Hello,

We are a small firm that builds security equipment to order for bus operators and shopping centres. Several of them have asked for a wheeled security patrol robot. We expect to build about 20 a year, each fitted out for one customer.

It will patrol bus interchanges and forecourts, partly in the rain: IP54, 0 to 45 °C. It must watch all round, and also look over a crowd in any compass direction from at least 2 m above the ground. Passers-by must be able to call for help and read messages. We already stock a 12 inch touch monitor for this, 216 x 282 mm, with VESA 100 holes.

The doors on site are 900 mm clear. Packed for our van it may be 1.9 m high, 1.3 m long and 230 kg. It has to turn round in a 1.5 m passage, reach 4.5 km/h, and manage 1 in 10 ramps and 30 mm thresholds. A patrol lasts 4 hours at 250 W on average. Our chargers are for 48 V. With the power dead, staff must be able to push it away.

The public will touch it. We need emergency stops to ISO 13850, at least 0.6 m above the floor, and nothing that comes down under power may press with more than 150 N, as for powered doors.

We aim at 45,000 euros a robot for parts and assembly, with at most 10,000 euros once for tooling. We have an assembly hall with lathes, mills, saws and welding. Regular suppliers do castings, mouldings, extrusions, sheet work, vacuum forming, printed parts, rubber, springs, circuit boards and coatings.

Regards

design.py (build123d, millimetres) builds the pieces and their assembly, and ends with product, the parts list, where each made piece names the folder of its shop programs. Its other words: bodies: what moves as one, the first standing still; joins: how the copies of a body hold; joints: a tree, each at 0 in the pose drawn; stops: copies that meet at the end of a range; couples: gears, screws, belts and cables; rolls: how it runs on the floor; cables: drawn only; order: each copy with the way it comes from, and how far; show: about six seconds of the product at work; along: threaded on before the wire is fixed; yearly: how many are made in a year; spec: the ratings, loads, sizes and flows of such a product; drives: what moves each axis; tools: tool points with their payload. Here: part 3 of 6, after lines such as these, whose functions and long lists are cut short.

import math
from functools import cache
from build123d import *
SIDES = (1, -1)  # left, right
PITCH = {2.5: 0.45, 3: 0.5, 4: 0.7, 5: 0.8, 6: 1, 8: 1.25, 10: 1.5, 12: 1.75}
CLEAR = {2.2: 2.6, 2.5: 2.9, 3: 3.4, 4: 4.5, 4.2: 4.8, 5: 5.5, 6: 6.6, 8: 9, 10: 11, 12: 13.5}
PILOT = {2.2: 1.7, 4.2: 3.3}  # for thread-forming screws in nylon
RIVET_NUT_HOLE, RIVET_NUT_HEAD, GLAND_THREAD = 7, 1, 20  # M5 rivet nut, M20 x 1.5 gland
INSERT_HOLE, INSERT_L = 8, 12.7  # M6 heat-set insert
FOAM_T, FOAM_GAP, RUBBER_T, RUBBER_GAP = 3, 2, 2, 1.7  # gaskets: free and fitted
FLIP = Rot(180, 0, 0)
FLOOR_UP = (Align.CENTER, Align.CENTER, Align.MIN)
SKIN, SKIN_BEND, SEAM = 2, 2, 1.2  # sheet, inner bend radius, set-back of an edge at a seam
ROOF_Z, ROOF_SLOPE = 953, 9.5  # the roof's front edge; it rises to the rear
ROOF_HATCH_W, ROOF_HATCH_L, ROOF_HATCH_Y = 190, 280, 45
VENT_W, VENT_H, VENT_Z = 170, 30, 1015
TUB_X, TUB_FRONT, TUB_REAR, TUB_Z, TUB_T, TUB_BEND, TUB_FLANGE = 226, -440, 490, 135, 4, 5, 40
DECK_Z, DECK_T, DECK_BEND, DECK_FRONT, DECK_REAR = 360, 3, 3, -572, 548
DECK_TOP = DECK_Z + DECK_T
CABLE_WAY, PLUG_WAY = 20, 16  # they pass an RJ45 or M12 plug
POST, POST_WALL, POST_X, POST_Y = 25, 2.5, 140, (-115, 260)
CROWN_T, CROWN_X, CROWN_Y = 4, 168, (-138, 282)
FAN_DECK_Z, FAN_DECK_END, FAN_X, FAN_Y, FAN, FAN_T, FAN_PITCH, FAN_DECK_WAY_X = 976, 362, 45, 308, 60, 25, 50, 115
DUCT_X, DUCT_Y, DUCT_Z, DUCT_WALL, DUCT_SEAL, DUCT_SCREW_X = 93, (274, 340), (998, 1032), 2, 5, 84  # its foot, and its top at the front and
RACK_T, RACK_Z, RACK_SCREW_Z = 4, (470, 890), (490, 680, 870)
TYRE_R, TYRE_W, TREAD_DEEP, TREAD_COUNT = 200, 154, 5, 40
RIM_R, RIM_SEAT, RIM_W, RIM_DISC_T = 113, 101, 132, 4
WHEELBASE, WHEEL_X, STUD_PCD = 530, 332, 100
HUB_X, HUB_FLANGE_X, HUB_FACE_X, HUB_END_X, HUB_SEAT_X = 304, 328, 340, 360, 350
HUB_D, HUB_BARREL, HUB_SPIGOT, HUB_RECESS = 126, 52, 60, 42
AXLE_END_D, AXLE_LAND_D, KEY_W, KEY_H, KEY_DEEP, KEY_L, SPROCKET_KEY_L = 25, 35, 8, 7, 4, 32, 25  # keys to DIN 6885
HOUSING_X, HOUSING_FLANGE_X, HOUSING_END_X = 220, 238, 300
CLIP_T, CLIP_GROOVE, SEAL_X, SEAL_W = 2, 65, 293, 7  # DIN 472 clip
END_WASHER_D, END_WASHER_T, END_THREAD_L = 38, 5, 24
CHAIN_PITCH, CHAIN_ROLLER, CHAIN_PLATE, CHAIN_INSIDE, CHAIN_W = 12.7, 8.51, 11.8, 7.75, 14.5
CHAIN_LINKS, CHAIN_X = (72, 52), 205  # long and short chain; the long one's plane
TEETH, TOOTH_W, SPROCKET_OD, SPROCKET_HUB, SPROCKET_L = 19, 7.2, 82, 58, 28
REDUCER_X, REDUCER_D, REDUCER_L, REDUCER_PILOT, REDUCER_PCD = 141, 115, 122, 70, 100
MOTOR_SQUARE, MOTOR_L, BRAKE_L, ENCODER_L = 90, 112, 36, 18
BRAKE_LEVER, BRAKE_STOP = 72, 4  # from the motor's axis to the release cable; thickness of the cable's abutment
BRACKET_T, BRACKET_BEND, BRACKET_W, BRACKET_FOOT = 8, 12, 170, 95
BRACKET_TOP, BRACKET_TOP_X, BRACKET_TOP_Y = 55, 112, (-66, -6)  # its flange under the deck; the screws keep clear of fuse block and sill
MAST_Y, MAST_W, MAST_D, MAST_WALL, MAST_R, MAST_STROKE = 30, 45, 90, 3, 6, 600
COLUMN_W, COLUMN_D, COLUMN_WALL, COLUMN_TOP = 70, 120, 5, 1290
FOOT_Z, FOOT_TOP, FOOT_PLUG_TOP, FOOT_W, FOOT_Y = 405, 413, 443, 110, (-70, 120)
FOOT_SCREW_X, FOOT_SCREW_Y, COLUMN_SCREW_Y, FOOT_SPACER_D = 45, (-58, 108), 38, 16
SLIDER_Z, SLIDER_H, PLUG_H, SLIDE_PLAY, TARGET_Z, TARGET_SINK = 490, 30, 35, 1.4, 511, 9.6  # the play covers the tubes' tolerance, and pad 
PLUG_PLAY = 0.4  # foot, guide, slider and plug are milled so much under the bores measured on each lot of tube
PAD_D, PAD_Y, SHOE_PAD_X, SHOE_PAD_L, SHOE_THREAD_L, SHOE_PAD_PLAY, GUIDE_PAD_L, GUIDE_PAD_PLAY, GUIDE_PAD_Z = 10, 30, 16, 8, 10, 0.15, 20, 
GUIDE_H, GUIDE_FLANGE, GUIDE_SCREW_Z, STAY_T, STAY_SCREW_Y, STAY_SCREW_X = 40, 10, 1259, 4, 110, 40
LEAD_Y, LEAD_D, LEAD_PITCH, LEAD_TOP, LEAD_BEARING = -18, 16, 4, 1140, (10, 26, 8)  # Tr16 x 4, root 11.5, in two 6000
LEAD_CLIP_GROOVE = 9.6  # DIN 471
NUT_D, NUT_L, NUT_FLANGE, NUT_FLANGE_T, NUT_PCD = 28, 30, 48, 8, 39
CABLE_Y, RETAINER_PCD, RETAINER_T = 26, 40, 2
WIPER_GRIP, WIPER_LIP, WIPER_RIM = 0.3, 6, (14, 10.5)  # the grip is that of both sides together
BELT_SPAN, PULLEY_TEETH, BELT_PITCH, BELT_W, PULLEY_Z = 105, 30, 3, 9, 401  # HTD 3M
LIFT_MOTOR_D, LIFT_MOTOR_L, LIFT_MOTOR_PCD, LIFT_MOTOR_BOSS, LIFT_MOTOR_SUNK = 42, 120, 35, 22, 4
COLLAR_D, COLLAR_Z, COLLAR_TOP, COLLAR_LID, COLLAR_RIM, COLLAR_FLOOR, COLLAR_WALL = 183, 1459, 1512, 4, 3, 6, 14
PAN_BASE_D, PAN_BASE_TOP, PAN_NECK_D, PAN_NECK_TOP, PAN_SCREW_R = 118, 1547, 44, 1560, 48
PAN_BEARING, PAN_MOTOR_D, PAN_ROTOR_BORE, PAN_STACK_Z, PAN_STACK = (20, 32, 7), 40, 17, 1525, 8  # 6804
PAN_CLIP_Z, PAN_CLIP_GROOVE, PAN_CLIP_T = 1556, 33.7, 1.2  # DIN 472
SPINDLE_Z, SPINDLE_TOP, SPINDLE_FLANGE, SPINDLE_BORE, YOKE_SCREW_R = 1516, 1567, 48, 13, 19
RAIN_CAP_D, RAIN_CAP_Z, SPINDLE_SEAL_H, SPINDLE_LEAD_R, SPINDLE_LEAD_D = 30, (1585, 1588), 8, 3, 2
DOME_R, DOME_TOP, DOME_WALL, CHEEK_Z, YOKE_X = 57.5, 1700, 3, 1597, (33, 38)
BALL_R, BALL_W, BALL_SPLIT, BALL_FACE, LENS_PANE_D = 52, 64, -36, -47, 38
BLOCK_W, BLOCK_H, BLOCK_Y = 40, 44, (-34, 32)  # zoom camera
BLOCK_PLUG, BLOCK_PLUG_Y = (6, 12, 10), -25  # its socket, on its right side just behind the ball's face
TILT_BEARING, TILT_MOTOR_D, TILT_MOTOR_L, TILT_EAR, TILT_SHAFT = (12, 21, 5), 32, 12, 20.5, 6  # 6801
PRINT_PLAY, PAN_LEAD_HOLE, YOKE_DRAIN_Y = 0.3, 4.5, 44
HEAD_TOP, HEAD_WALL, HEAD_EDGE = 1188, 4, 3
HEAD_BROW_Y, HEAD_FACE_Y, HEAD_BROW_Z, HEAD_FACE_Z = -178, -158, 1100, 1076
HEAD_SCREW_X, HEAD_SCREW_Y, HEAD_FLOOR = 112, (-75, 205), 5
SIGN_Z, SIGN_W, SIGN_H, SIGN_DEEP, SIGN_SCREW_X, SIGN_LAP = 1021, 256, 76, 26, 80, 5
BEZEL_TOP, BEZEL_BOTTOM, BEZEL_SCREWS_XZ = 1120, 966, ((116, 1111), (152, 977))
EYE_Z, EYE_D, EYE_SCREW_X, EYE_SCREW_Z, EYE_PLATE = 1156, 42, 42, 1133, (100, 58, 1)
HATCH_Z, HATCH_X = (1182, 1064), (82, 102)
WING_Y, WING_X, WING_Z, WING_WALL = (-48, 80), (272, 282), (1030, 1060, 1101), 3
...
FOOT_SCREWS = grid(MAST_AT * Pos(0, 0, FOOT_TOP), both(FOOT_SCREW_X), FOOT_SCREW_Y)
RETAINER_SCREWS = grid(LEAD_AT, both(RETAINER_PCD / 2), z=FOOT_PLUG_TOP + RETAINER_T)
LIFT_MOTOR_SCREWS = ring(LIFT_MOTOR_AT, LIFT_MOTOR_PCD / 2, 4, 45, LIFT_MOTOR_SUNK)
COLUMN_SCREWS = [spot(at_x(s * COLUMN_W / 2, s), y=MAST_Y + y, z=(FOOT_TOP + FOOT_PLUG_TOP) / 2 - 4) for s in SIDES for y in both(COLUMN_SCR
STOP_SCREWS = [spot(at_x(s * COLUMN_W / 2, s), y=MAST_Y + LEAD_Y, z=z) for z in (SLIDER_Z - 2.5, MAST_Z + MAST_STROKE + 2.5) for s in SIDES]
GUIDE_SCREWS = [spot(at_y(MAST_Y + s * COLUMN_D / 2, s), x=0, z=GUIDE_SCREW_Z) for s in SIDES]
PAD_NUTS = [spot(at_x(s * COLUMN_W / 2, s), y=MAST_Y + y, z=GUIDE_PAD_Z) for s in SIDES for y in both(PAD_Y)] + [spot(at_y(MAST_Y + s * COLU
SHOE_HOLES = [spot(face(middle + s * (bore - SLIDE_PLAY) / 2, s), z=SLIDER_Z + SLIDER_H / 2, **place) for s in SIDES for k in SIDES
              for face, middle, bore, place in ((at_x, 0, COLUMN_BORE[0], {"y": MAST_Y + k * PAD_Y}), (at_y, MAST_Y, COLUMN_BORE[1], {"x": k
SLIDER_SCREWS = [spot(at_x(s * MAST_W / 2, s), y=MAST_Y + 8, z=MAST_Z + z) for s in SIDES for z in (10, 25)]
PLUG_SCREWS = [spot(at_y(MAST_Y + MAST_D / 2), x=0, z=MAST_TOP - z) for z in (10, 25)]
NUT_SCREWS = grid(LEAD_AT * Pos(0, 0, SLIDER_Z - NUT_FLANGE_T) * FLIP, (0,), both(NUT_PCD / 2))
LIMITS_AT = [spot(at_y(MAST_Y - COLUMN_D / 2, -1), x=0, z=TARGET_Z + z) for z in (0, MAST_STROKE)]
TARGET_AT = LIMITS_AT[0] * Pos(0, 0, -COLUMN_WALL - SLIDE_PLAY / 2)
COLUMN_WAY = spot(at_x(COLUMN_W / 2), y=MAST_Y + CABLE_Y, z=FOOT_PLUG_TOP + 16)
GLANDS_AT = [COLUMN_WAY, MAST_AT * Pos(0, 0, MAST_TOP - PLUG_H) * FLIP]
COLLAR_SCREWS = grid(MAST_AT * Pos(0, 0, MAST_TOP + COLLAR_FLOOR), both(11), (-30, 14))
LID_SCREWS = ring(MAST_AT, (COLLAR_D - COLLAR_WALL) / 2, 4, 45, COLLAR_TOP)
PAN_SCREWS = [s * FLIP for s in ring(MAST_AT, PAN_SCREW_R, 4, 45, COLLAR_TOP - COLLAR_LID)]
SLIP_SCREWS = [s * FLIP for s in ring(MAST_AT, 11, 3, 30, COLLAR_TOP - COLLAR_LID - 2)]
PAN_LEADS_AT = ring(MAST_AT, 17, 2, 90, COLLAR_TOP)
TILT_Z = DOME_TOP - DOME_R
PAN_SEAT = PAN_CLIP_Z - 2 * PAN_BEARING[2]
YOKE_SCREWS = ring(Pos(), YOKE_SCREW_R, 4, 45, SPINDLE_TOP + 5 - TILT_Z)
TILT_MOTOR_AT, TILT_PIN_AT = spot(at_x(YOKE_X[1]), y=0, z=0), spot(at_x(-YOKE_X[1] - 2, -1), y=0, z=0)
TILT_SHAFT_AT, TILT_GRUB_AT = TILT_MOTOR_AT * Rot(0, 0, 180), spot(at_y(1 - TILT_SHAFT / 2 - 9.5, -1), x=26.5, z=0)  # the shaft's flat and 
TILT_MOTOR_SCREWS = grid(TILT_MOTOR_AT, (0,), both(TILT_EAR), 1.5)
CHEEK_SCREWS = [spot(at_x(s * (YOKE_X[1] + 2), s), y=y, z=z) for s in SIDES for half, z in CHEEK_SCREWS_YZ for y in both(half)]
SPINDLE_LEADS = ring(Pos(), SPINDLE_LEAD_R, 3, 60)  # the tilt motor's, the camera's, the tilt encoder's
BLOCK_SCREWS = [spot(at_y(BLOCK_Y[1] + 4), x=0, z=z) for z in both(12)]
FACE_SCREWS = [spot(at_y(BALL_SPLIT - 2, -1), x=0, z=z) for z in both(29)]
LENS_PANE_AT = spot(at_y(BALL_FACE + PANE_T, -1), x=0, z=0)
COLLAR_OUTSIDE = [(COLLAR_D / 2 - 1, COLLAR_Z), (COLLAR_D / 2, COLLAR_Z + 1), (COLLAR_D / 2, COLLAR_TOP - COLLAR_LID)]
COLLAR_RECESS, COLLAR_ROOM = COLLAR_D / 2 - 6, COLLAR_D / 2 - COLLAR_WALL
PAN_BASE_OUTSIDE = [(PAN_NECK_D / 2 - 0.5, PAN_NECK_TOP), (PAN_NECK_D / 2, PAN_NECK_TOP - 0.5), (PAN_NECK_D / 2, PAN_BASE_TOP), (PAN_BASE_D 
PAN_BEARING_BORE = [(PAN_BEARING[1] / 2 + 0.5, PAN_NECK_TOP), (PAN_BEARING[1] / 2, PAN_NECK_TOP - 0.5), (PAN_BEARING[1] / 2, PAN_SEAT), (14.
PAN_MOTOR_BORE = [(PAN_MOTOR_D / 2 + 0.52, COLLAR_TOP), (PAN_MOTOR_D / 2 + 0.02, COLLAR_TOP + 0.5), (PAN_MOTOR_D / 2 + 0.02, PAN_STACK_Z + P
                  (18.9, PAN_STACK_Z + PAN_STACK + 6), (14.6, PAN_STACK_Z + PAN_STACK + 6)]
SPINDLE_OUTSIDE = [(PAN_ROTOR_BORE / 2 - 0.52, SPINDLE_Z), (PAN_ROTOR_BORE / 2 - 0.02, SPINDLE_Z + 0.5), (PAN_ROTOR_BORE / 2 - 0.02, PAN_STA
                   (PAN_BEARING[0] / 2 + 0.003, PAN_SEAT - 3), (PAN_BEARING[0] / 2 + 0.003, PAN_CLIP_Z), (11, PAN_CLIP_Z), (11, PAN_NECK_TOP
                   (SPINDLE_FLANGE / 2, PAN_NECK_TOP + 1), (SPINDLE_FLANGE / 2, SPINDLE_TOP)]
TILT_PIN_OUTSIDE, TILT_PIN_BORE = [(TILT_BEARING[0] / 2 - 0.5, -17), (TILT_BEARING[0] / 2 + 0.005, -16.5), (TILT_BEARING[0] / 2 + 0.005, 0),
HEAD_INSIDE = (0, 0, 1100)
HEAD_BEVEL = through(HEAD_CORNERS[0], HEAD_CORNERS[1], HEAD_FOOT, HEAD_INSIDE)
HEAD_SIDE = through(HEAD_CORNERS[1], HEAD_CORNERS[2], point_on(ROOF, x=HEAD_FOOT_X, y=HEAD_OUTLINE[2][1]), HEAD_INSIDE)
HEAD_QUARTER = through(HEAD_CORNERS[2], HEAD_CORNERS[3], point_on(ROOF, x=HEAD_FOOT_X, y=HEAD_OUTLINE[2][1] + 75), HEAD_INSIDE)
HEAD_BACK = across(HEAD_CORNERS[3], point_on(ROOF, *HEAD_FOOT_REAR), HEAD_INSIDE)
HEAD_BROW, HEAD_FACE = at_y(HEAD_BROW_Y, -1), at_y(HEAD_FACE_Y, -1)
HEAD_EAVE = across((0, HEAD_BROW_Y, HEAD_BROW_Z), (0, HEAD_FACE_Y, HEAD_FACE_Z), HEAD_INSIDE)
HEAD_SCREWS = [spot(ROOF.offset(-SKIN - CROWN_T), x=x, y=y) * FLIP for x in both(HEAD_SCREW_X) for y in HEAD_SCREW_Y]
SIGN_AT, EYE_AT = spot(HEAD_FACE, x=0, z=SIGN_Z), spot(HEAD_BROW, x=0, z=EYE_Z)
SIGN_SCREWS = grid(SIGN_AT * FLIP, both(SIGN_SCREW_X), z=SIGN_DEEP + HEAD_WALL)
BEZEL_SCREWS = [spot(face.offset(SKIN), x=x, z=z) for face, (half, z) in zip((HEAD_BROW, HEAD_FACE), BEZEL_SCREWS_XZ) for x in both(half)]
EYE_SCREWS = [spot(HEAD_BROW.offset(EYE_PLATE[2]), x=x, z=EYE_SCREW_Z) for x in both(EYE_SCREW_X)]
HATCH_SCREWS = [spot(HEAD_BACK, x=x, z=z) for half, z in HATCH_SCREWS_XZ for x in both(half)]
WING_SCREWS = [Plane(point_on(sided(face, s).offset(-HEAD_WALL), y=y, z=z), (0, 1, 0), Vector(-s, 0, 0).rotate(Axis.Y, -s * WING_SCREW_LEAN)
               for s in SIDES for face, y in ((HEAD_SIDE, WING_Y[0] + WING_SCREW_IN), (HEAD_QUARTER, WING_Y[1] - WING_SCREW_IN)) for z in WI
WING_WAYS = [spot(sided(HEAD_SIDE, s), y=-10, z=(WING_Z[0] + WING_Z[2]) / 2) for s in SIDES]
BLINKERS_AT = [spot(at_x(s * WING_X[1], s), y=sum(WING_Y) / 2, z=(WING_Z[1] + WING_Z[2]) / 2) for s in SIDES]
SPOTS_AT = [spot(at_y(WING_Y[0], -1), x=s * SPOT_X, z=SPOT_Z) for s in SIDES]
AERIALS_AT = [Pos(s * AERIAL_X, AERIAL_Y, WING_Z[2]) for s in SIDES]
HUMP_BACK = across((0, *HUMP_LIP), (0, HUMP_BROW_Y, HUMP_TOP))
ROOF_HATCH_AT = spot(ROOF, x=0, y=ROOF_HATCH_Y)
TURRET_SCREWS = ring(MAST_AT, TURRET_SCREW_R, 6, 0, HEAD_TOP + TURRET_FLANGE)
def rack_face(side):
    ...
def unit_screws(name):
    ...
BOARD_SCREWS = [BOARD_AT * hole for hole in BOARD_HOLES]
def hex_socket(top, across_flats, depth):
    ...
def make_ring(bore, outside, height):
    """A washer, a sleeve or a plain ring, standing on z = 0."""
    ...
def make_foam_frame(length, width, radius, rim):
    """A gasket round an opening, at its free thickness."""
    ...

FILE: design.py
def make_fan_duct():
    """Stands over both fans and leads all their air to the shoulder's vent."""
    mouth = Plane(DUCT_MOUTH)
    top = across((0, DUCT_Y[0], DUCT_Z[0]), point_on(mouth, x=0, z=DUCT_Z[1]))
    chin = across((0, DUCT_Y[1], FAN_DECK_Z), DUCT_MOUTH.position - mouth.y_dir * (VENT_H / 2 + DUCT_SEAL + 1), inside=(0, FAN_Y, VENT_Z))
    walls = [mouth, top, chin, at_y(DUCT_Y[0], -1), at_x(DUCT_X), at_x(-DUCT_X, -1)]
    with BuildPart() as room:
        add(faceted([p.offset(-DUCT_WALL) for p in walls] + [at_z(FAN_DECK_Z - 1, -1)]))
        drill(DUCT_SCREWS, 12, CROWN_T + 13)  # bosses
        drill([s * Pos(math.copysign(5, s.position.X), 0) for s in DUCT_SCREWS], 10, CROWN_T + 13)
    with BuildPart() as duct:
        add(faceted(walls + [at_z(FAN_DECK_Z, -1)]))
        add(room.part, mode=Mode.SUBTRACT)
        extrude(rounded(DUCT_MOUTH, VENT_W, VENT_H, 8), -DUCT_WALL - 0.5, mode=Mode.SUBTRACT)
        drill(DUCT_SCREWS, PILOT[4.2], CROWN_T + 11)
    return duct.part


def make_duct_gasket():
    return make_foam_frame(VENT_W, VENT_H, 8, DUCT_SEAL)


def rack(side, names):
    with BuildPart() as plate:
        extrude(rounded(spot(rack_face(side), y=sum(POST_Y) / 2, z=sum(RACK_Z) / 2), POST_Y[1] - POST_Y[0] + POST, RACK_Z[1] - RACK_Z[0], 6), -RACK_T)
        drill([s for s in RACK_SCREWS if s.position.X * side > 0], CLEAR[5], RACK_T)
        drill([s for name in names for s in unit_screws(name)], 4, EAR_T + RACK_T)
        if side > 0:
            drill(BOARD_SCREWS, 3, BOARD_T + BOARD_LIFT + RACK_T)
    return plate.part


def make_left_rack():
    return rack(1, LEFT_UNITS)


def make_right_rack():
    return rack(-1, RIGHT_UNITS)


# ---- Wheels and drive ----

def tyre_section(inset, bead):
    """The tyre's section, so far inside its tread."""
    half, seat = TYRE_W / 2, RIM_W / 2
    wall = [(RIM_SEAT, seat - bead), (RIM_R, seat - bead), (152, half - bead), (186 - inset, half - 9 - max(bead, inset / 2))]
    with BuildSketch(Plane.XZ) as section:
        with BuildLine():
            for way in (1, -1):
                a, b, c, d = [(r, way * z) for r, z in wall]
                Line(a, b)
                ThreePointArc(b, c, d)
            ThreePointArc(wall[3], (TYRE_R - inset, 0), (wall[3][0], -wall[3][1]))
            Line(wall[0], (wall[0][0], -wall[0][1]))
        make_face()
    return section.sketch


@cache
def make_tyre():
    """A hollow carcass with five staggered rows of chevron blocks."""
    edge = TYRE_W / 2 - 7
    with BuildPart() as band:
        with BuildSketch(Plane.XZ):
            with BuildLine():
                ThreePointArc((TYRE_R - 14, edge), (TYRE_R, 0), (TYRE_R - 14, -edge))
                ThreePointArc((TYRE_R - 24, edge - 3), (TYRE_R - TREAD_DEEP - 3, 0), (TYRE_R - 24, 3 - edge))
                for way in (1, -1):
                    Line((TYRE_R - 14, way * edge), (TYRE_R - 24, way * (edge - 3)))
            make_face()
        revolve(axis=Axis.Z)
    blocks = []
    for row in range(-2, 3):
        wide = 12.5 if abs(row) < 2 else 16
        shape = [(-10, -wide), (13, -wide), (10, 0), (13, wide), (-10, wide), (-13, 0)]
        plane = Plane.YZ.rotated((0, 0, 180 / TREAD_COUNT * (row % 2))).offset(TYRE_R - 30)
        with BuildPart() as block:
            extrude(polygon(plane, [(u * (-1) ** row, v + 28.5 * row + math.copysign(wide - 12.5, row)) for u, v in shape]), 34, dir=plane.z_dir)
            add(band.part, mode=Mode.INTERSECT)
        blocks += block.solids()
    with BuildPart() as tyre:
        revolve(tyre_section(TREAD_DEEP, 0), Axis.Z)
        revolve(tyre_section(TREAD_DEEP + 7, 7), Axis.Z, mode=Mode.SUBTRACT)
        add([block.rotate(Axis.Z, 360 * k / TREAD_COUNT, transform=True) for k in range(TREAD_COUNT) for block in blocks])
    return tyre.part


@cache
def make_rim():
    """A rolled steel rim with a well and a pressed disc."""
    half, disc = RIM_W / 2, HUB_FACE_X - WHEEL_X
    outside = [(RIM_SEAT - 13, half - 30), (RIM_SEAT, half - 22), (RIM_SEAT, half), (RIM_R, half), (RIM_R, half + 6), (RIM_R - 3, half + 6), (RIM_R - 4, half + 3), (RIM_SEAT - 3, half + 3),
               (RIM_SEAT - 3, half - 20), (RIM_SEAT - 16, half - 28)]
    with BuildPart() as rim:
        revolve(half_section(outside + [(r, -z) for r, z in outside[::-1]]), Axis.Z)
        revolve(half_section([(HUB_SPIGOT / 2, disc), (68, disc), (76, disc + 9), (RIM_SEAT - 15, disc + 9), (RIM_SEAT - 15, disc + 9 + RIM_DISC_T), (74, disc + 9 + RIM_DISC_T),
                              (66, disc + RIM_DISC_T), (HUB_SPIGOT / 2, disc + RIM_DISC_T)]), Axis.Z)
        drill(ring(Pos(), STUD_PCD / 2, 4, 45, disc + RIM_DISC_T), CLEAR[12], RIM_DISC_T)
        post([Pos(RIM_SEAT - 22, 0, disc + 34)], 7, 23)  # valve
    return rim.part


def keyway(radius, at, length):
    """The outline of a key on the +x side of a shaft, at the floor of its way."""
    return slot(Plane((radius - KEY_DEEP, 0, at), (0, 0, 1), (1, 0, 0)).location, length, KEY_W)


@cache
def make_key(length):
    with BuildPart() as key:
        extrude(keyway(KEY_DEEP, 0, length), KEY_H)
    return key.part


@cache
def make_axle():
    ends = AXLE_INNER[0][1], AXLE_OUTER[0][1]
    with BuildPart() as axle:
        revolve(half_section([(0, ends[0]), *AXLE_INNER, *AXLE_OUTER[-2::-1], (0, ends[1])]), Axis.Z)
        for radius, at in zip((AXLE_END_D / 2, SEAT_R), AXLE_KEYS_X):
            extrude(keyway(radius, at, KEY_L), KEY_H, mode=Mode.SUBTRACT)
        drill([Pos(0, 0, ends[0]) * FLIP, Pos(0, 0, ends[1])], 10, END_THREAD_L)
        drill([Pos(0, 0, ends[0]) * FLIP, Pos(0, 0, ends[1])], 10 - PITCH[10], END_THREAD_L + 4)
    return axle.part

@cache
def make_hub():
    with BuildPart() as hub:
        revolve(half_section([*HUB_OUTSIDE, *HUB_BACK[-2::-1], HUB_LEAD[0], *HUB_BORE[::-1]]), Axis.Z)
        extrude(rounded(Pos((SEAT_R + 3.3) / 2, 0, HUB_X), SEAT_R + 3.3, KEY_W), HUB_SEAT_X - HUB_X, mode=Mode.SUBTRACT)
        drill(ring(Pos(), STUD_PCD / 2, 4, 45, HUB_FACE_X), 12, HUB_FACE_X - HUB_FLANGE_X)
    return hub.part


@cache
def make_axle_housing():
    """Its chain is tightened from outside: slacken the four nuts, lever it away from the motor, and draw them up again."""
    with BuildPart() as housing:
        revolve(half_section([*HOUSING_BACK, *HOUSING_OUTSIDE[-2::-1], *HOUSING_BORE]), Axis.Z)
        with Locations((0, 0, LAND_X)):
            Cylinder(CLIP_GROOVE / 2, CLIP_T + 0.15, align=FLOOR_UP, mode=Mode.SUBTRACT)
        drill(lifted(HOUSING_BOLTS, HOUSING_FLANGE_X - TUB_X), CLEAR[8], HOUSING_FLANGE_X - TUB_X)
    return housing.part


def make_inner_sleeve():
    return make_ring(*INNER_SLEEVE)


def make_outer_sleeve():
    return make_ring(*OUTER_SLEEVE)


def make_sprocket_spacer():
    return make_ring(*SPROCKET_SPACER)


def make_end_washer():
    return make_ring(CLEAR[10], END_WASHER_D, END_WASHER_T)


@cache
def make_seal():
    r = AXLE_LAND_D / 2
    with BuildPart() as seal:
        revolve(half_section([(r, 1), (r + 3, 1), (r + 3, SEAL_W - 2), (BORE_R - 2, SEAL_W - 2), (BORE_R - 2, 0), (BORE_R + 0.02, 0), (BORE_R + 0.02, SEAL_W - 1.5), (r, SEAL_W - 1.5)]), Axis.Z)
    return seal.part


@cache
def make_sprocket():
    """The teeth are centred on z = 0 and the hub points up; a tooth gap and the keyway lie along +x."""
    seat = 0.52 * CHAIN_ROLLER
    with BuildPart() as sprocket:
        with BuildSketch(Plane.XY.offset(-TOOTH_W / 2)):
            Circle(SPROCKET_OD / 2)
            with PolarLocations(SPROCKET_R, TEETH):
                Circle(seat, mode=Mode.SUBTRACT)
                Polygon((-0.4 * seat, -0.9 * seat), (seat, -1.45 * seat), (seat, 1.45 * seat), (-0.4 * seat, 0.9 * seat), align=None, mode=Mode.SUBTRACT)
        extrude(amount=TOOTH_W)
        with Locations((0, 0, -TOOTH_W / 2)):
            Cylinder(SPROCKET_HUB / 2, SPROCKET_L, align=FLOOR_UP)
        Cylinder(AXLE_END_D / 2, 3 * SPROCKET_L, mode=Mode.SUBTRACT)
        extrude(rounded(Pos(7.9, 0), 15.8, KEY_W), SPROCKET_L, both=True, mode=Mode.SUBTRACT)
    return sprocket.part


@cache
def make_chain(which):
    """A closed loop from the motor's sprocket at the origin to the axle's on +x."""
    span, links, tooth = CHAIN_SPAN[which], CHAIN_LINKS[which], 360 / TEETH
    run, first, pins = span / CHAIN_PITCH, (90 + CHAIN_ANGLE[which]) / tooth % 1, []
    for k in range(links):
        lower, s = divmod(k + first, links / 2)
        pin = Vector(s * CHAIN_PITCH - span / 2, SPROCKET_R) if s < run else Vector(span / 2, 0) + Vector(0, SPROCKET_R).rotate(Axis.Z, (run - s) * tooth)
        pins.append(pin * (1 - 2 * lower) + Vector(span / 2, 0))
    with BuildSketch() as plates:
        with Locations(*pins):
            Circle(CHAIN_PLATE / 2)
        with Locations(*(Location((p + q) / 2, (0, 0, math.degrees(math.atan2(q.Y - p.Y, q.X - p.X)))) for p, q in zip(pins, pins[1:] + pins[:1]))):
            Rectangle(CHAIN_PITCH, 0.75 * CHAIN_PLATE)
    with BuildPart() as chain:
        for z in (CHAIN_INSIDE / 2, -CHAIN_W / 2):
            extrude(Pos(0, 0, z) * plates.sketch, (CHAIN_W - CHAIN_INSIDE) / 2, dir=(0, 0, 1))
        with Locations(*pins):
            Cylinder(CHAIN_ROLLER / 2, CHAIN_INSIDE)
    return chain.part


@cache
def make_reducer():
    rear = REDUCER_X - REDUCER_L
    with BuildPart() as reducer:
        post([Pos(0, 0, REDUCER_X)], REDUCER_D, REDUCER_L - 22)
        post([Pos(0, 0, REDUCER_X + 4)], REDUCER_PILOT, 4)
        extrude(rounded(Pos(0, 0, rear), MOTOR_SQUARE + 6, MOTOR_SQUARE + 6, 8), 22)
        drill([Pos(0, 0, REDUCER_X + 4)], AXLE_LAND_D + 0.1, 44)
        drill(ring(Pos(), REDUCER_PCD / 2, 4, 45, REDUCER_X), 10, 18)
    return reducer.part


@cache
def make_reducer_shaft():
    shoulder = SPROCKET_OUT - 2 * SPROCKET_L
    with BuildPart() as shaft:
        post([Pos(0, 0, shoulder)], AXLE_LAND_D, shoulder - REDUCER_X + 40)
        post([Pos(0, 0, SPROCKET_OUT - 0.5)], AXLE_END_D - 0.02, 2 * SPROCKET_L)
        extrude(keyway(AXLE_END_D / 2, SPROCKET_OUT - SPROCKET_L, 2 * SPROCKET_L - 6), KEY_H)  # its key
        drill([Pos(0, 0, SPROCKET_OUT - 0.5)], 10, END_THREAD_L)
    return shaft.part


@cache
def make_drive_motor():
    with BuildPart() as motor:
        extrude(rounded(Pos(), MOTOR_SQUARE, MOTOR_SQUARE, 12), -MOTOR_L)
        extrude(rounded(Pos(0, MOTOR_SQUARE / 2 + 8, 14 - MOTOR_L), 36, 18, 2), 26)  # angled plug for power and brake
    return motor.part


@cache
def make_drive_brake():
    with BuildPart() as brake:
        post([Pos()], MOTOR_SQUARE - 4, BRAKE_L)
        for z in (-2, 2 + BRAKE_STOP - BRAKE_L):  # the release cable's abutment, and the lever that it pulls
            extrude(rounded(Pos(0, BRAKE_LEVER / 2 + 6, z), 16, BRAKE_LEVER, 4), -BRAKE_STOP)
        post([Pos(0, BRAKE_LEVER, -2)], 2, BRAKE_L - 4)
    return brake.part


@cache
def make_drive_encoder():
    with BuildPart() as encoder:
        post([Pos()], 56, ENCODER_L)
        extrude(rounded(Pos(0, 31, -3), 18, 12, 2), -12)  # signal plug
    return encoder.part


@cache
def make_motor_bracket():
    """A channel between the tub's floor and the deck, which both take the chains' pull in their own plane."""
    upright, foot, top, sides = at_x(REDUCER_X + BRACKET_T), at_z(TUB_Z + TUB_T, -1), at_z(DECK_Z), [at_y(MOTOR_Y + y) for y in both(BRACKET_W / 2)]
    walls = [facet(upright, foot, sides[0], top, sides[1])]
    walls += [facet(flange, upright, sides[0], at_x(REDUCER_X + BRACKET_T - width), sides[1]) for flange, width in ((foot, BRACKET_FOOT), (top, BRACKET_TOP))]
    face = MOTORS_AT[0] * Pos(0, 0, REDUCER_X + BRACKET_T)
    with BuildPart() as bracket:
        add(fold(walls, [(0, 1), (0, 2)], BRACKET_T, BRACKET_BEND))
        drill([face], REDUCER_PILOT + 0.4, BRACKET_T)
        drill(REDUCER_WASHERS[:4], CLEAR[10], BRACKET_T)
        drill(BRACKET_SCREWS[:4], 10, TUB_T + BRACKET_T)  # with play to line the sprockets up
        drill(BRACKET_TOP_SCREWS[:2], 8, DECK_T + BRACKET_T)
    return bracket.part


# ---- Mast ----

def box_tube(width, depth, wall, bottom, top):
    with BuildPart() as tube:
        with BuildSketch(Plane(MAST_AT).offset(bottom)):
            RectangleRounded(width, depth, MAST_R)
            RectangleRounded(width - 2 * wall, depth - 2 * wall, MAST_R - wall, mode=Mode.SUBTRACT)
        extrude(amount=top - bottom)
    return tube.part


def tapped(spots, d, skin, depth, pitch=None):
    """Blind threads under a skin of that thickness, drilled deeper than they are tapped."""
    pitch = pitch or PITCH[d]
    drill(spots, d, skin + depth)
    drill(spots, d - pitch, skin + depth + 3 * pitch)


def make_mast():
    with BuildPart() as mast:
        add(box_tube(MAST_W, MAST_D, MAST_WALL, MAST_Z, MAST_TOP))
        drill(SLIDER_SCREWS + PLUG_SCREWS, CLEAR[5], MAST_WALL)
    return mast.part


def make_column():
    """The fixed tube in which the mast slides."""
    with BuildPart() as column:
        add(box_tube(COLUMN_W, COLUMN_D, COLUMN_WALL, FOOT_TOP, COLUMN_TOP))
        drill(COLUMN_SCREWS, CLEAR[6], COLUMN_WALL)
        drill(GUIDE_SCREWS, CLEAR[4], COLUMN_WALL)
        drill(STOP_SCREWS, 5, COLUMN_WALL)
        drill(LIMITS_AT, 8, COLUMN_WALL)
        drill(PAD_NUTS, PAD_D, COLUMN_WALL)
        drill([COLUMN_WAY], GLAND_THREAD, COLUMN_WALL)
    return column.part


def make_mast_foot():
    """Carries the column, the lead screw's bearings and the lift motor."""
    with BuildPart() as foot:
        extrude(rounded(MAST_AT * Pos(0, sum(FOOT_Y) / 2, FOOT_Z), FOOT_W, FOOT_Y[1] - FOOT_Y[0], 8), FOOT_TOP - FOOT_Z)
        extrude(rounded(MAST_AT * Pos(0, 0, FOOT_TOP), *(v - PLUG_PLAY for v in COLUMN_BORE), MAST_R), FOOT_PLUG_TOP - FOOT_TOP)
        chamfer(foot.edges().group_by(Axis.Z)[-1], 0.8)
        drill([LEAD_AT * Pos(0, 0, FOOT_PLUG_TOP)], LEAD_BORE, FOOT_PLUG_TOP - LEAD_SEAT)
        chamfer(foot.faces().sort_by(Axis.Z)[-1].inner_wires()[0].edges(), 0.5)
        drill([LEAD_AT * Pos(0, 0, FOOT_PLUG_TOP)], LEAD_BEARING[1] - 4, FOOT_PLUG_TOP - FOOT_Z)
        drill([LIFT_MOTOR_AT], LIFT_MOTOR_D + 2, FOOT_TOP - FOOT_Z - LIFT_MOTOR_SUNK)
        drill([LIFT_MOTOR_AT], LIFT_MOTOR_BOSS + 1, 1, LIFT_MOTOR_SUNK)  # with the screws' holes, this gives play to set the belt
        drill(LIFT_MOTOR_SCREWS, 4.8, LIFT_MOTOR_SUNK)
        drill(FOOT_SCREWS, CLEAR[6], FOOT_TOP - FOOT_Z)
        tapped(RETAINER_SCREWS, 4, RETAINER_T, 9)
        tapped(COLUMN_SCREWS, 6, COLUMN_WALL, 14)
    return foot.part


def make_foot_spacer():
    return make_ring(CLEAR[6], FOOT_SPACER_D, FOOT_Z - DECK_TOP)


def make_retainer():
    with BuildPart() as plate:
        extrude(rounded(Pos(), RETAINER_PCD + 12, 36, 8), RETAINER_T)
        drill([Pos(0, 0, RETAINER_T)], LEAD_BEARING[1] - 4, RETAINER_T)
        drill(grid(Pos(0, 0, RETAINER_T), both(RETAINER_PCD / 2)), CLEAR[4], RETAINER_T)
    return plate.part


def make_slider():
    """Acetal shoe at the mast's foot; it holds the lead nut, and runs in the column on eight pads that are screwed out to the tube's bore."""
    top = MAST_Z + PLUG_H
    with BuildPart() as slider:
        extrude(rounded(MAST_AT * Pos(0, 0, SLIDER_Z), *(v - SLIDE_PLAY for v in COLUMN_BORE), MAST_R), SLIDER_H)
        extrude(rounded(MAST_AT * Pos(0, 0, MAST_Z), *(v - PLUG_PLAY for v in MAST_BORE), MAST_R), PLUG_H)
        chamfer(slider.edges().group_by(Axis.Z)[-1], 0.8)
        drill([LEAD_AT * Pos(0, 0, top)], NUT_D + 0.2, top - SLIDER_Z)
        drill([MAST_AT * Pos(0, CABLE_Y, top)], CABLE_WAY, top - SLIDER_Z)
        tapped(NUT_SCREWS, 5, NUT_FLANGE_T, 13)
        tapped(SLIDER_SCREWS, 5, MAST_WALL, 15)
        tapped(SHOE_HOLES, PAD_D, 0, SHOE_THREAD_L)
        tapped([TARGET_AT], 4, 0, 11.5)  # for the steel screw that the limit switches sense
        with Locations(TARGET_AT):
            CounterSinkHole(2, TARGET_SINK / 2, 5, 90)
    return slider.part


def make_guide():
    """Acetal bush in the column's mouth; six pad screws pass through it and are set against the mast."""
    with BuildPart() as guide:
        extrude(rounded(MAST_AT * Pos(0, 0, COLUMN_TOP), *(v - PLUG_PLAY for v in COLUMN_BORE), MAST_R), -GUIDE_H)
        chamfer(guide.edges().group_by(Axis.Z)[0], 0.8)
        extrude(rounded(MAST_AT * Pos(0, 0, COLUMN_TOP), COLUMN_W, COLUMN_D, MAST_R), GUIDE_FLANGE)
        extrude(rounded(MAST_AT * Pos(0, 0, COLUMN_TOP - GUIDE_H), MAST_W + SLIDE_PLAY, MAST_D + SLIDE_PLAY, MAST_R), GUIDE_H + GUIDE_FLANGE, mode=Mode.SUBTRACT)
        drill(GUIDE_SCREWS, 4, 20)
        drill(PAD_NUTS, PAD_D + 0.5, 20)
    return guide.part


def make_mast_plug():
    """Fills the mast's top and carries the collar."""
    with BuildPart() as plug:
        extrude(rounded(MAST_AT * Pos(0, 0, MAST_TOP), *(v - PLUG_PLAY for v in MAST_BORE), MAST_R), -PLUG_H)
        chamfer(plug.edges().group_by(Axis.Z)[0], 0.8)
        drill([MAST_AT * Pos(0, 0, MAST_TOP)], GLAND_THREAD - 1.5, PLUG_H)
        tapped(GLANDS_AT[1:], GLAND_THREAD, 0, 11, 1.5)
        tapped(COLLAR_SCREWS, 5, COLLAR_FLOOR, 11)
        tapped(PLUG_SCREWS, 5, MAST_WALL, 15)
    return plug.part


@cache
def make_stay():
    """A fork on the crown; one from the front and one from the rear steady the column."""
    slope = math.radians(ROOF_SLOPE)
    reach = (COLUMN_D / 2 + 0.2) / math.cos(slope) + STAY_T / 2 * math.tan(slope)
    x, fork = COLUMN_W / 2 + 0.2, STAY_SCREW_X + 12
    with BuildPart() as stay:
        extrude(polygon(Plane.XY, [(-fork, reach - 25), (-x, reach - 25), (-x, reach), (x, reach), (x, reach - 25), (fork, reach - 25), (fork, STAY_SCREW_Y + 11), (-fork, STAY_SCREW_Y + 11)], 3), STAY_T / 2, both=True)
        drill(grid(Pos(0, STAY_SCREW_Y, STAY_T / 2), both(STAY_SCREW_X)), 7.5, STAY_T)  # with play to set the column plumb
    return stay.part


def make_wiper():
    """Bonded on the cap; its lip is free to bend up or down with the mast."""
    with BuildPart() as wiper:
        extrude(rounded(Pos(), MAST_W + 2 * WIPER_RIM[0], MAST_D + 2 * WIPER_RIM[1], MAST_R + WIPER_LIP), RUBBER_T)
        extrude(rounded(Pos(), MAST_W - WIPER_GRIP, MAST_D - WIPER_GRIP, MAST_R - WIPER_GRIP / 2), RUBBER_T, mode=Mode.SUBTRACT)
    return wiper.part


def d_shaft(d, flat, bottom, top):
    with BuildPart() as shaft:
        post([Pos(0, 0, top)], d, top - bottom)
        split(bisect_by=at_x(flat - d / 2), keep=Keep.BOTTOM)
    return shaft.part


def make_lead_screw():
    """Bought with its end turned: bearing seat, clip groove and a flat for the pulley."""
    r = LEAD_BEARING[0] / 2 + 0.002  # k5
    with BuildPart() as screw:
        revolve(half_section([(0, LEAD_TOP), (LEAD_D / 2, LEAD_TOP), (LEAD_D / 2, LEAD_SHOULDER), (r, LEAD_SHOULDER), (r, LEAD_SEAT), (LEAD_CLIP_GROOVE / 2, LEAD_SEAT), (LEAD_CLIP_GROOVE / 2, LEAD_SEAT - 1.1),
                              (r, LEAD_SEAT - 1.1), (r, PULLEY_Z), (0, PULLEY_Z)]), Axis.Z)
        add(d_shaft(8, 7, PULLEY_Z - 20, PULLEY_Z))
    return screw.part


def make_lead_nut():
    with BuildPart() as nut:
        extrude(slot(Rot(0, 0, 90), NUT_FLANGE, NUT_D + 8), -NUT_FLANGE_T)
        Cylinder(NUT_D / 2, NUT_L, align=FLOOR_UP)
        Cylinder(LEAD_D / 2 + 0.05, 3 * NUT_L, mode=Mode.SUBTRACT)
        drill(grid(Pos(), (0,), both(NUT_PCD / 2)), CLEAR[5], NUT_FLANGE_T)
    return nut.part


def make_lift_motor():
    with BuildPart() as motor:
        post([Pos()], LIFT_MOTOR_D, LIFT_MOTOR_L - 14)
        post([Pos(0, 0, 14 - LIFT_MOTOR_L)], LIFT_MOTOR_D - 6, 14)  # encoder
        post([Pos(0, 0, 2.5)], LIFT_MOTOR_BOSS, 2.5)
        drill([Pos(0, 0, 2.5)], 8.1, 12.5)
        drill(ring(Pos(), LIFT_MOTOR_PCD / 2, 4, 45), 4, 8)
    return motor.part


def make_lift_motor_shaft():
    with BuildPart() as shaft:
        post([Pos(0, 0, 6)], 8, 16)
        add(d_shaft(8, 7, 6, 24))
    return shaft.part


@cache
def make_pulley():
    """Drawn to the root of its teeth."""
    r = PULLEY_TEETH * BELT_PITCH / (2 * math.pi) - 1.5
    with BuildPart() as pulley:
        revolve(half_section([(4, 0), (10, 0), (10, 7.5), (16, 7.5), (16, 8.7), (r, 8.7), (r, 19), (16, 19), (16, 20.2), (4, 20.2)]), Axis.Z)
        drill([spot(at_x(10), y=0, z=3.75)], 4, 7)
    return pulley.part


def make_set_screw():
    with BuildPart() as screw:
        post([Pos()], 4, 6)
        hex_socket(0, 2, 2.5)
    return screw.part


def make_belt():
    d = PULLEY_TEETH * BELT_PITCH / math.pi
    with BuildPart() as belt:
        with BuildSketch():
            SlotCenterToCenter(BELT_SPAN, d + 1.6)
            SlotCenterToCenter(BELT_SPAN, d - 3, mode=Mode.SUBTRACT)
        extrude(amount=BELT_W / 2, both=True)
    return belt.part


@cache
def make_limit_switch():
    with BuildPart() as switch:
        post([Pos(0, 0, 26)], 8, 26 + COLUMN_WALL - 0.2)
    return switch.part


# ---- Collar and pan-tilt camera ----

def make_collar():
    floor, top = MAST_TOP + COLLAR_FLOOR, COLLAR_TOP - COLLAR_LID
    with BuildPart() as collar:
        revolve(half_section([(CABLE_WAY / 2, MAST_TOP), (COLLAR_RECESS, MAST_TOP), (COLLAR_RECESS, COLLAR_Z), *COLLAR_OUTSIDE, (COLLAR_ROOM, top), (COLLAR_ROOM, floor), (CABLE_WAY / 2, floor)]), Axis.Z)
        drill(about_mast(COLLAR_SCREWS), CLEAR[5], COLLAR_FLOOR)
        drill(about_mast(unit_screws("Camera drive")), 4, EAR_T + COLLAR_FLOOR)
        tapped(about_mast(LID_SCREWS), 4, COLLAR_LID, 10)
    return collar.part


def about_mast(spots):
    return [MAST_AT.inverse() * s for s in spots]


def make_collar_lid():
    with BuildPart() as lid:
        post([Pos(0, 0, COLLAR_TOP)], COLLAR_D, COLLAR_LID)
        drill([Pos(0, 0, COLLAR_TOP)], SPINDLE_BORE + 0.5, COLLAR_LID)  # the slip ring's stator passes through
        drill(about_mast(PAN_LEADS_AT), PAN_LEAD_HOLE, COLLAR_LID)
        drill(about_mast(PAN_SCREWS), CLEAR[4], COLLAR_LID)
        drill(about_mast(SLIP_SCREWS), 3, COLLAR_LID + 2)
        with Locations(*about_mast(LID_SCREWS)):
            CounterSinkHole(CLEAR[4] / 2, 4.5, counter_sink_angle=90)
    return lid.part


def make_pan_base():
    with BuildPart() as base:
        revolve(half_section([*PAN_BASE_OUTSIDE, *PAN_MOTOR_BORE, *PAN_BEARING_BORE[-2::-1]]), Axis.Z)
        with Locations((0, 0, PAN_CLIP_Z)):
            Cylinder(PAN_CLIP_GROOVE / 2, PAN_CLIP_T + 0.1, align=FLOOR_UP, mode=Mode.SUBTRACT)
        tapped(about_mast(PAN_SCREWS), 4, COLLAR_LID, 10)
    return base.part


def make_spindle():
    with BuildPart() as spindle:
        revolve(half_section([*SPINDLE_OUTSIDE, (SPINDLE_BORE / 2, SPINDLE_TOP), (SPINDLE_BORE / 2, SPINDLE_Z)]), Axis.Z)
        with Locations((0, 0, PAN_SEAT - 1.3)):
            add(make_ring(19, 22, 1.3), mode=Mode.SUBTRACT)  # groove for a DIN 471 clip
        drill(ring(Pos(), YOKE_SCREW_R, 4, 45, SPINDLE_TOP), 3, SPINDLE_TOP - PAN_NECK_TOP - 1)
    return spindle.part


def make_spindle_seal():
    """Closes the spindle's mouth round the three leads."""
    with BuildPart() as seal:
        post([Pos()], SPINDLE_BORE + 0.04, SPINDLE_SEAL_H)
        drill(SPINDLE_LEADS, SPINDLE_LEAD_D, SPINDLE_SEAL_H)
    return seal.part


def make_pan_stator():
    r = PAN_MOTOR_D / 2
    with BuildPart() as stator:
        revolve(half_section([(14, 0), (14.6, 0), (14.6, -4), (r - 1.6, -4), (r - 1.6, 0), (r, 0), (r, PAN_STACK), (r - 1.6, PAN_STACK), (r - 1.6, PAN_STACK + 4), (14.6, PAN_STACK + 4), (14.6, PAN_STACK), (14, PAN_STACK)]), Axis.Z)
    return stator.part


def make_pan_encoder():
    with BuildPart() as board:
        add(make_ring(13.5, 38, 3))
        drill([Pos(0, 17, 3)], 6, 3)  # for the stator's leads
    return board.part


def make_slip_ring():
    with BuildPart() as stator:
        post([Pos()], 28, 2)
        post([Pos(0, 0, 24)], SPINDLE_BORE - 0.6, 30)
        drill(ring(Pos(), 11, 3, 30), CLEAR[3], 2)
        drill([Pos(0, 0, 24)], 6.1, 15)
    return stator.part


def make_slip_ring_rotor():
    with BuildPart() as rotor:
        post([Pos(0, 0, 32)], SPINDLE_BORE - 0.1, 7.5)
        post([Pos(0, 0, 25)], 6, 16)
    return rotor.part


def dome(inset, bottom):
    """A cylinder from that height up to the tilt axis, closed by half a sphere; the origin is on the tilt axis."""
    r = DOME_R - inset
    with BuildPart() as shape:
        with BuildSketch(Plane.XZ):
            with BuildLine():
                Polyline((0, r), (0, bottom - TILT_Z), (r, bottom - TILT_Z), (r, 0))
                CenterArc((0, 0), r, 0, 90)
            make_face()
        revolve(axis=Axis.Z)
    return shape.part


def ball(radius, width):
    with BuildPart() as shape:
        with BuildSketch(Plane.XZ):
            Circle(radius)
            Rectangle(width, radius + 1, align=(Align.CENTER, Align.MAX), mode=Mode.INTERSECT)
        revolve(axis=Axis.X)
    return shape.part


def make_yoke():
    deck, seat = CHEEK_Z - TILT_Z, SPINDLE_TOP - TILT_Z
    with BuildPart() as yoke:
        add(dome(0, PAN_BASE_TOP + 1))
        drill([Pos(0, 0, seat)], 2 * (DOME_R - DOME_WALL), 30)
        drill([Pos(0, 0, deck - 4)], 2 * (DOME_R - DOME_WALL), deck - seat - 9)
        with Locations(*(Pos(s * (YOKE_X[1] + DOME_R / 2), 0, deck) for s in SIDES)):
            Box(DOME_R, 3 * DOME_R, 2 * DOME_R, align=FLOOR_UP, mode=Mode.SUBTRACT)
        extrude(polygon(Plane.YZ.offset(-YOKE_X[0]), [(-70, deck), (0, deck), (22, 30), (22, 70), (-70, 70)]), 2 * YOKE_X[0], dir=(1, 0, 0), mode=Mode.SUBTRACT)  # the lens sweeps here
        add(FLIP * ball(BALL_R + 1.5, 2 * YOKE_X[0]), mode=Mode.SUBTRACT)
        drill([Pos(0, 0, deck + 10)], 54, 20)
        post([Pos(0, 0, seat + 9)], SPINDLE_BORE + 4, 5)  # keeps water on the floor out of the spindle
        rim, peak = (z - TILT_Z for z in RAIN_CAP_Z)
        post(grid(Pos(0, 0, rim + 1), (0,), both(SPINDLE_BORE / 2 + 3)), 4, rim - seat - 3)
        revolve(half_section([(0, peak), (RAIN_CAP_D / 2, rim + 1), (RAIN_CAP_D / 2, rim - 0.5), (RAIN_CAP_D / 2 - 1.5, rim - 0.5), (RAIN_CAP_D / 2 - 1.5, rim), (0, rim)]), Axis.Z)  # sheds what drips off the ball
        drill([Pos(0, 0, seat + 9)], SPINDLE_BORE, 9)
        drill(grid(Pos(0, 0, seat + 5), (0,), both(YOKE_DRAIN_Y)), 4, 5)  # drains
        drill(YOKE_SCREWS, CLEAR[3], 5)
        post([TILT_PIN_AT], TILT_BEARING[1] + 8, 3)
        drill([TILT_PIN_AT], TILT_BEARING[1] + PRINT_PLAY, TILT_BEARING[2])  # the bearing is bonded in with the ball on its axis
        drill([TILT_PIN_AT], TILT_BEARING[1] - 3, 8)
        drill([TILT_MOTOR_AT], 10 + PRINT_PLAY, 6)
        drill(TILT_MOTOR_SCREWS + CHEEK_SCREWS, PILOT[2.2], 7.5)
        drill(grid(Pos(0, 0, deck), both(46)), 9, 5)  # for leads
    return yoke.part


@cache
def make_cheek():
    with BuildPart() as cheek:
        add(dome(0, CHEEK_Z + 0.4))
        add(dome(2.2, CHEEK_Z - 1), mode=Mode.SUBTRACT)
        post([s * Pos(0, 0, 20) for s in CHEEK_SCREWS[:4]], 8, 25)
        add(dome(0, CHEEK_Z + 0.4), mode=Mode.INTERSECT)
        split(bisect_by=at_x(YOKE_X[1]))
        drill(CHEEK_SCREWS[:4], CLEAR[2.2], 3)
        drill(CHEEK_SCREWS[:4], 4.8, 0, 20)
    return cheek.part


def make_camera_ball():
    with BuildPart() as body:
        add(ball(BALL_R, BALL_W))
        split(bisect_by=at_y(BALL_SPLIT))
        extrude(rounded(spot(at_y(BLOCK_Y[1], -1), x=0, z=0), BLOCK_W + 1, BLOCK_H + 1, 2), 80, mode=Mode.SUBTRACT)
        side = spot(at_x(-BLOCK_W / 2, -1), y=BALL_SPLIT, z=0)
        extrude(rounded(side, -2 * BALL_SPLIT + TILT_PIN_BORE, 5), 3.5, mode=Mode.SUBTRACT)  # groove for the camera's lead
        extrude(rounded(side, 2 * (BLOCK_PLUG_Y - BALL_SPLIT) + BLOCK_PLUG[1] + 6, BLOCK_PLUG[2] + 6, 2), BLOCK_PLUG[0] + 2, mode=Mode.SUBTRACT)  # room for its plug, which is reached with the face off
        with Locations(TILT_SHAFT_AT):
            add(d_shaft(TILT_SHAFT + PRINT_PLAY, TILT_SHAFT + PRINT_PLAY - 1, -16, 0), mode=Mode.SUBTRACT)
        drill([TILT_GRUB_AT], PILOT[2.2], 10)
        drill([TILT_GRUB_AT], 4.8, 1, 30)
        drill([TILT_PIN_AT], TILT_BEARING[0] + PRINT_PLAY, 17)
        drill([TILT_PIN_AT], TILT_PIN_BORE, 24)
        drill(BLOCK_SCREWS, CLEAR[3], 5)
        drill(BLOCK_SCREWS, 6.5, 0, 20)
        drill(FACE_SCREWS, PILOT[2.2], 9)
    return body.part


def make_ball_face():
    with BuildPart() as face:
        add(ball(BALL_R, BALL_W))
        split(bisect_by=at_y(BALL_SPLIT), keep=Keep.BOTTOM)
        split(bisect_by=at_y(BALL_FACE))
        drill([LENS_PANE_AT], LENS_PANE_D + 0.4, 0, PANE_T)
        drill([LENS_PANE_AT], LENS_PANE_D - 5, 12)
        drill(FACE_SCREWS, CLEAR[2.2], 3)
        drill(FACE_SCREWS, 4.8, 0, 10)
    return face.part


def make_lens_pane():
    with BuildPart() as pane:
        Cylinder(LENS_PANE_D / 2, PANE_T, align=FLOOR_UP)
    return pane.part


def make_zoom_camera():
    with BuildPart() as camera:
        extrude(rounded(spot(at_y(BLOCK_Y[1], -1), x=0, z=0), BLOCK_W, BLOCK_H, 2), BLOCK_Y[1] - BLOCK_Y[0])
        post([LENS_PANE_AT * Pos(0, 0, -1)], LENS_PANE_D - 7, 12)
        drill([LENS_PANE_AT], LENS_PANE_D - 14, 3)
        with Locations((-(BLOCK_W + BLOCK_PLUG[0]) / 2, BLOCK_PLUG_Y)):
            Box(*BLOCK_PLUG)
        drill(BLOCK_SCREWS, 3, 10)
    return camera.part


def make_tilt_motor():
    with BuildPart() as motor:
        Cylinder(TILT_MOTOR_D / 2, TILT_MOTOR_L, align=FLOOR_UP)
        extrude(slot(Rot(0, 0, 90), 2 * TILT_EAR + 7, 7), 1.5)
        post([Pos()], 10, 2)
        drill([Pos(0, 0, 6)], TILT_SHAFT + 0.1, 8)
        drill(grid(Pos(0, 0, 1.5), (0,), both(TILT_EAR)), CLEAR[2.2], 1.5)
    return motor.part


def make_tilt_motor_shaft():
    with BuildPart() as shaft:
        post([Pos(0, 0, 6)], TILT_SHAFT, 12)
        add(d_shaft(TILT_SHAFT, TILT_SHAFT - 1, -15, -6))
    return shaft.part


def make_tilt_pin():
    with BuildPart() as pin:
        revolve(half_section([*TILT_PIN_OUTSIDE, (TILT_PIN_BORE / 2, TILT_PIN_OUTSIDE[-1][1]), (TILT_PIN_BORE / 2, TILT_PIN_OUTSIDE[0][1])]), Axis.Z)
    return pin.part

# ---- Head: sintered nylon ----

def head_block(inset=0, floor=0):
    walls = [at_z(HEAD_TOP), HEAD_BROW, HEAD_BACK, *(sided(p, s) for p in (HEAD_BEVEL, HEAD_SIDE, HEAD_QUARTER) for s in SIDES)]
    return faceted([p.offset(-inset) for p in walls] + [-ROOF.offset(floor)])


def head_recess(inset):
    """What is cut away under the brow, where the sign lies."""
    brow, eave, face = (p.offset(-inset) for p in (HEAD_BROW, HEAD_EAVE, HEAD_FACE))
    a, b = corner(brow, eave, at_x(0)), corner(eave, face, at_x(0))
    with BuildPart() as recess:
        with BuildSketch(Plane.YZ) as outline:
            Polygon((a.Y, HEAD_TOP + 20), (a.Y - 20, HEAD_TOP + 20), (a.Y - 20, 900), (b.Y, 900), (b.Y, b.Z), (a.Y, a.Z), align=None)
            fillet(outline.vertices().sort_by_distance((a.Y, a.Z, 0))[0], HEAD_EDGE)
        extrude(amount=200, both=True)
    return recess.part


def hatch_outline(grow=0, inset=0):
    plane = Plane(spot(HEAD_BACK, x=0, z=HATCH_Z[0])).offset(-inset)
    drop = plane.to_local_coords(point_on(HEAD_BACK, x=0, z=HATCH_Z[1])).Y
    return polygon(plane, [(-HATCH_X[0] - grow, grow), (-HATCH_X[1] - grow, drop - grow), (HATCH_X[1] + grow, drop - grow), (HATCH_X[0] + grow, grow)], 4)


def seal_seat(place, length, width, radius, rim):
    """The rebate round an opening in which its foam gasket lies."""
    return rounded(place, length + 2 * rim + 2, width + 2 * rim + 2, radius + rim + 1)


def make_head_gasket():
    return make_foam_frame(ROOF_HATCH_W, ROOF_HATCH_L, 15, HEAD_SEAL)


def make_turret_gasket():
    return make_foam_frame(*TURRET_WAY, TURRET_SEAL)


def turret_mouth(z, grow=0):
    """The opening in the turret's top, so much larger all round."""
    with BuildSketch(Plane.XY.offset(z)) as outline:
        RegularPolygon(TURRET_MOUTH + grow, 6, major_radius=False)
        fillet(outline.vertices(), TURRET_MOUTH_R + grow)
    return outline.sketch


def make_cap_gasket():
    with BuildPart() as gasket:
        extrude(turret_mouth(0, CAP_SEAL[1]), FOAM_T)
        extrude(turret_mouth(0, CAP_SEAL[0]), FOAM_T, mode=Mode.SUBTRACT)
    return gasket.part


@cache
def make_head():
    with BuildPart() as room:
        add(head_block(HEAD_WALL, HEAD_FLOOR))
        add(head_recess(HEAD_WALL), mode=Mode.SUBTRACT)
        extrude(rounded(SIGN_AT, SIGN_W + 2 + 2 * HEAD_WALL, SIGN_H + 2 + 2 * HEAD_WALL, 4), -SIGN_DEEP - HEAD_WALL, mode=Mode.SUBTRACT)
        extrude(hatch_outline(4), -HEAD_WALL - SKIN - RUBBER_GAP, mode=Mode.SUBTRACT)
        drill(BEZEL_SCREWS + HATCH_SCREWS, 11, 17)  # bosses
        drill(TURRET_SCREWS, 11, 19)
        drill(HEAD_SCREWS, 16, 23)
        drill(WING_SCREWS, 12, 8)
    with BuildPart() as head:
        add(head_block())
        fillet([e for e in head.edges() if ROOF.to_local_coords(e.center()).Z > 1], HEAD_EDGE)
        add(head_recess(0), mode=Mode.SUBTRACT)
        add(room.part, mode=Mode.SUBTRACT)
        extrude(rounded(ROOF_HATCH_AT, ROOF_HATCH_W, ROOF_HATCH_L, 15), HEAD_FLOOR + 1, mode=Mode.SUBTRACT)
        extrude(seal_seat(ROOF_HATCH_AT, ROOF_HATCH_W, ROOF_HATCH_L, 15, HEAD_SEAL), FOAM_GAP, mode=Mode.SUBTRACT)
        extrude(rounded(MAST_AT * Pos(0, 0, HEAD_TOP), *TURRET_WAY), -HEAD_WALL - 1, mode=Mode.SUBTRACT)
        extrude(rounded(SIGN_AT, SIGN_W + 2, SIGN_H + 2, 2), -SIGN_DEEP, mode=Mode.SUBTRACT)
        extrude(rounded(SIGN_AT, SIGN_W + 2 * SIGN_LAP + 1, SIGN_H + 2 * SIGN_LAP + 1, 3), -PANE_T, mode=Mode.SUBTRACT)
        extrude(hatch_outline(0.6), -SKIN - RUBBER_GAP, mode=Mode.SUBTRACT)
        extrude(hatch_outline(-17), -HEAD_WALL - SKIN - RUBBER_GAP - 1, mode=Mode.SUBTRACT)
        drill([EYE_AT], EYE_D + 0.5, HEAD_WALL + 1)
        drill([SIGN_AT], 14, SIGN_DEEP + HEAD_WALL + 1)
        drill(WING_WAYS, 22, HEAD_WALL + 1)
        drill(EYE_SCREWS, CLEAR[4], HEAD_WALL + 2)
        drill(SIGN_SCREWS, CLEAR[4], HEAD_WALL + 1)
        drill(WING_SCREWS, CLEAR[4.2], HEAD_WALL + 6)
        drill(BEZEL_SCREWS + HATCH_SCREWS, PILOT[4.2], 14.5)
        drill(TURRET_SCREWS, PILOT[4.2], 17)
        drill(HEAD_SCREWS, INSERT_HOLE, SKIN + CROWN_T + INSERT_L + 1.3)
    return head.part


def make_bezel():
    """Folded over the head's brow; it frames the sign and holds its pane."""
    brow, eave, face = (p.offset(SKIN) for p in (HEAD_BROW, HEAD_EAVE, HEAD_FACE))
    left, right = (sided(HEAD_BEVEL, s).offset(-3) for s in SIDES)
    walls = [facet(face, eave, left, at_z(BEZEL_BOTTOM), right), facet(eave, brow, left, face, right), facet(brow, at_z(BEZEL_TOP), left, eave, right)]
    with BuildPart() as bezel:
        add(fold(walls, [(0, 1), (1, 2)], SKIN, SKIN_BEND))
        extrude(rounded(SIGN_AT, SIGN_W, SIGN_H, 4), SKIN, mode=Mode.SUBTRACT)
        extrude(slot(spot(eave, x=0, z=(HEAD_BROW_Z + HEAD_FACE_Z) / 2 - 1), 84, 6), -SKIN, mode=Mode.SUBTRACT)
        drill(BEZEL_SCREWS, CLEAR[4.2], SKIN)
    return bezel.part


def make_sign_pane():
    with BuildPart() as pane:
        extrude(rounded(Pos(), SIGN_W + 2 * SIGN_LAP, SIGN_H + 2 * SIGN_LAP, 3), -PANE_T)
    return pane.part


def make_camera_plate():
    width, height, thickness = EYE_PLATE
    with BuildPart() as plate:
        extrude(rounded(EYE_AT * Pos(0, -1), width, height, 5), thickness)
        drill([EYE_AT], EYE_D + 0.5, 0, thickness)
        drill(EYE_SCREWS, CLEAR[4], thickness)
    return plate.part


def make_hatch():
    with BuildPart() as hatch:
        extrude(hatch_outline(), -SKIN)
        drill(HATCH_SCREWS, CLEAR[4.2], SKIN)
    return hatch.part


def make_hatch_gasket():
    with BuildPart() as gasket:
        extrude(hatch_outline(0, SKIN + RUBBER_GAP), RUBBER_T)
        extrude(hatch_outline(-17), -SKIN - RUBBER_T, mode=Mode.SUBTRACT)
        drill(HATCH_SCREWS, CLEAR[4.2], SKIN + RUBBER_T)
    return gasket.part


def wing_block(inset):
    under = through((WING_X[0], 0, WING_Z[0]), (WING_X[0], 50, WING_Z[0]), (WING_X[1], 0, WING_Z[1]), HEAD_INSIDE)
    walls = [at_z(WING_Z[2]), at_z(WING_Z[0], -1), at_y(WING_Y[0], -1), at_y(WING_Y[1]), at_x(WING_X[1]), under]
    return faceted([p.offset(-inset) for p in walls] + [at_x(100, -1)])


@cache
def make_left_wing():
    with BuildPart() as room:
        add(wing_block(WING_WALL))
        drill(WING_SCREWS[:4], 13, 24)  # bosses
    with BuildPart() as wing:
        add(wing_block(0))
        fillet(wing.edges(), 2)
        add(room.part, mode=Mode.SUBTRACT)
        add(head_block(), mode=Mode.SUBTRACT)
        drill(WING_SCREWS[:4], PILOT[4.2], 21)
        drill(grid(Pos(0, sum(WING_Y) / 2, WING_Z[0] + WING_WALL), WING_DRAIN_X), 2.5, WING_WALL)  # drains
        drill([BLINKERS_AT[0], SPOTS_AT[0], AERIALS_AT[0]], 6.5, WING_WALL + 1)
    return wing.part


def make_right_wing():
    with BuildPart() as wing:
        add(mirror(make_left_wing(), Plane.YZ, mode=Mode.PRIVATE))
    return wing.part


def mouth_outline(grow=0, inset=0):
    plane = Plane(spot(HUMP_BACK, x=0, z=HUMP_MOUTH_XZ[0][1])).offset(-inset)
    (wide, _), (narrow, top) = HUMP_MOUTH_XZ
    rise = plane.to_local_coords(point_on(HUMP_BACK, x=0, z=top)).Y
    return polygon(plane, [(-wide - grow, -grow), (wide + grow, -grow), (narrow + grow, rise + grow), (-narrow - grow, rise + grow)], 2)
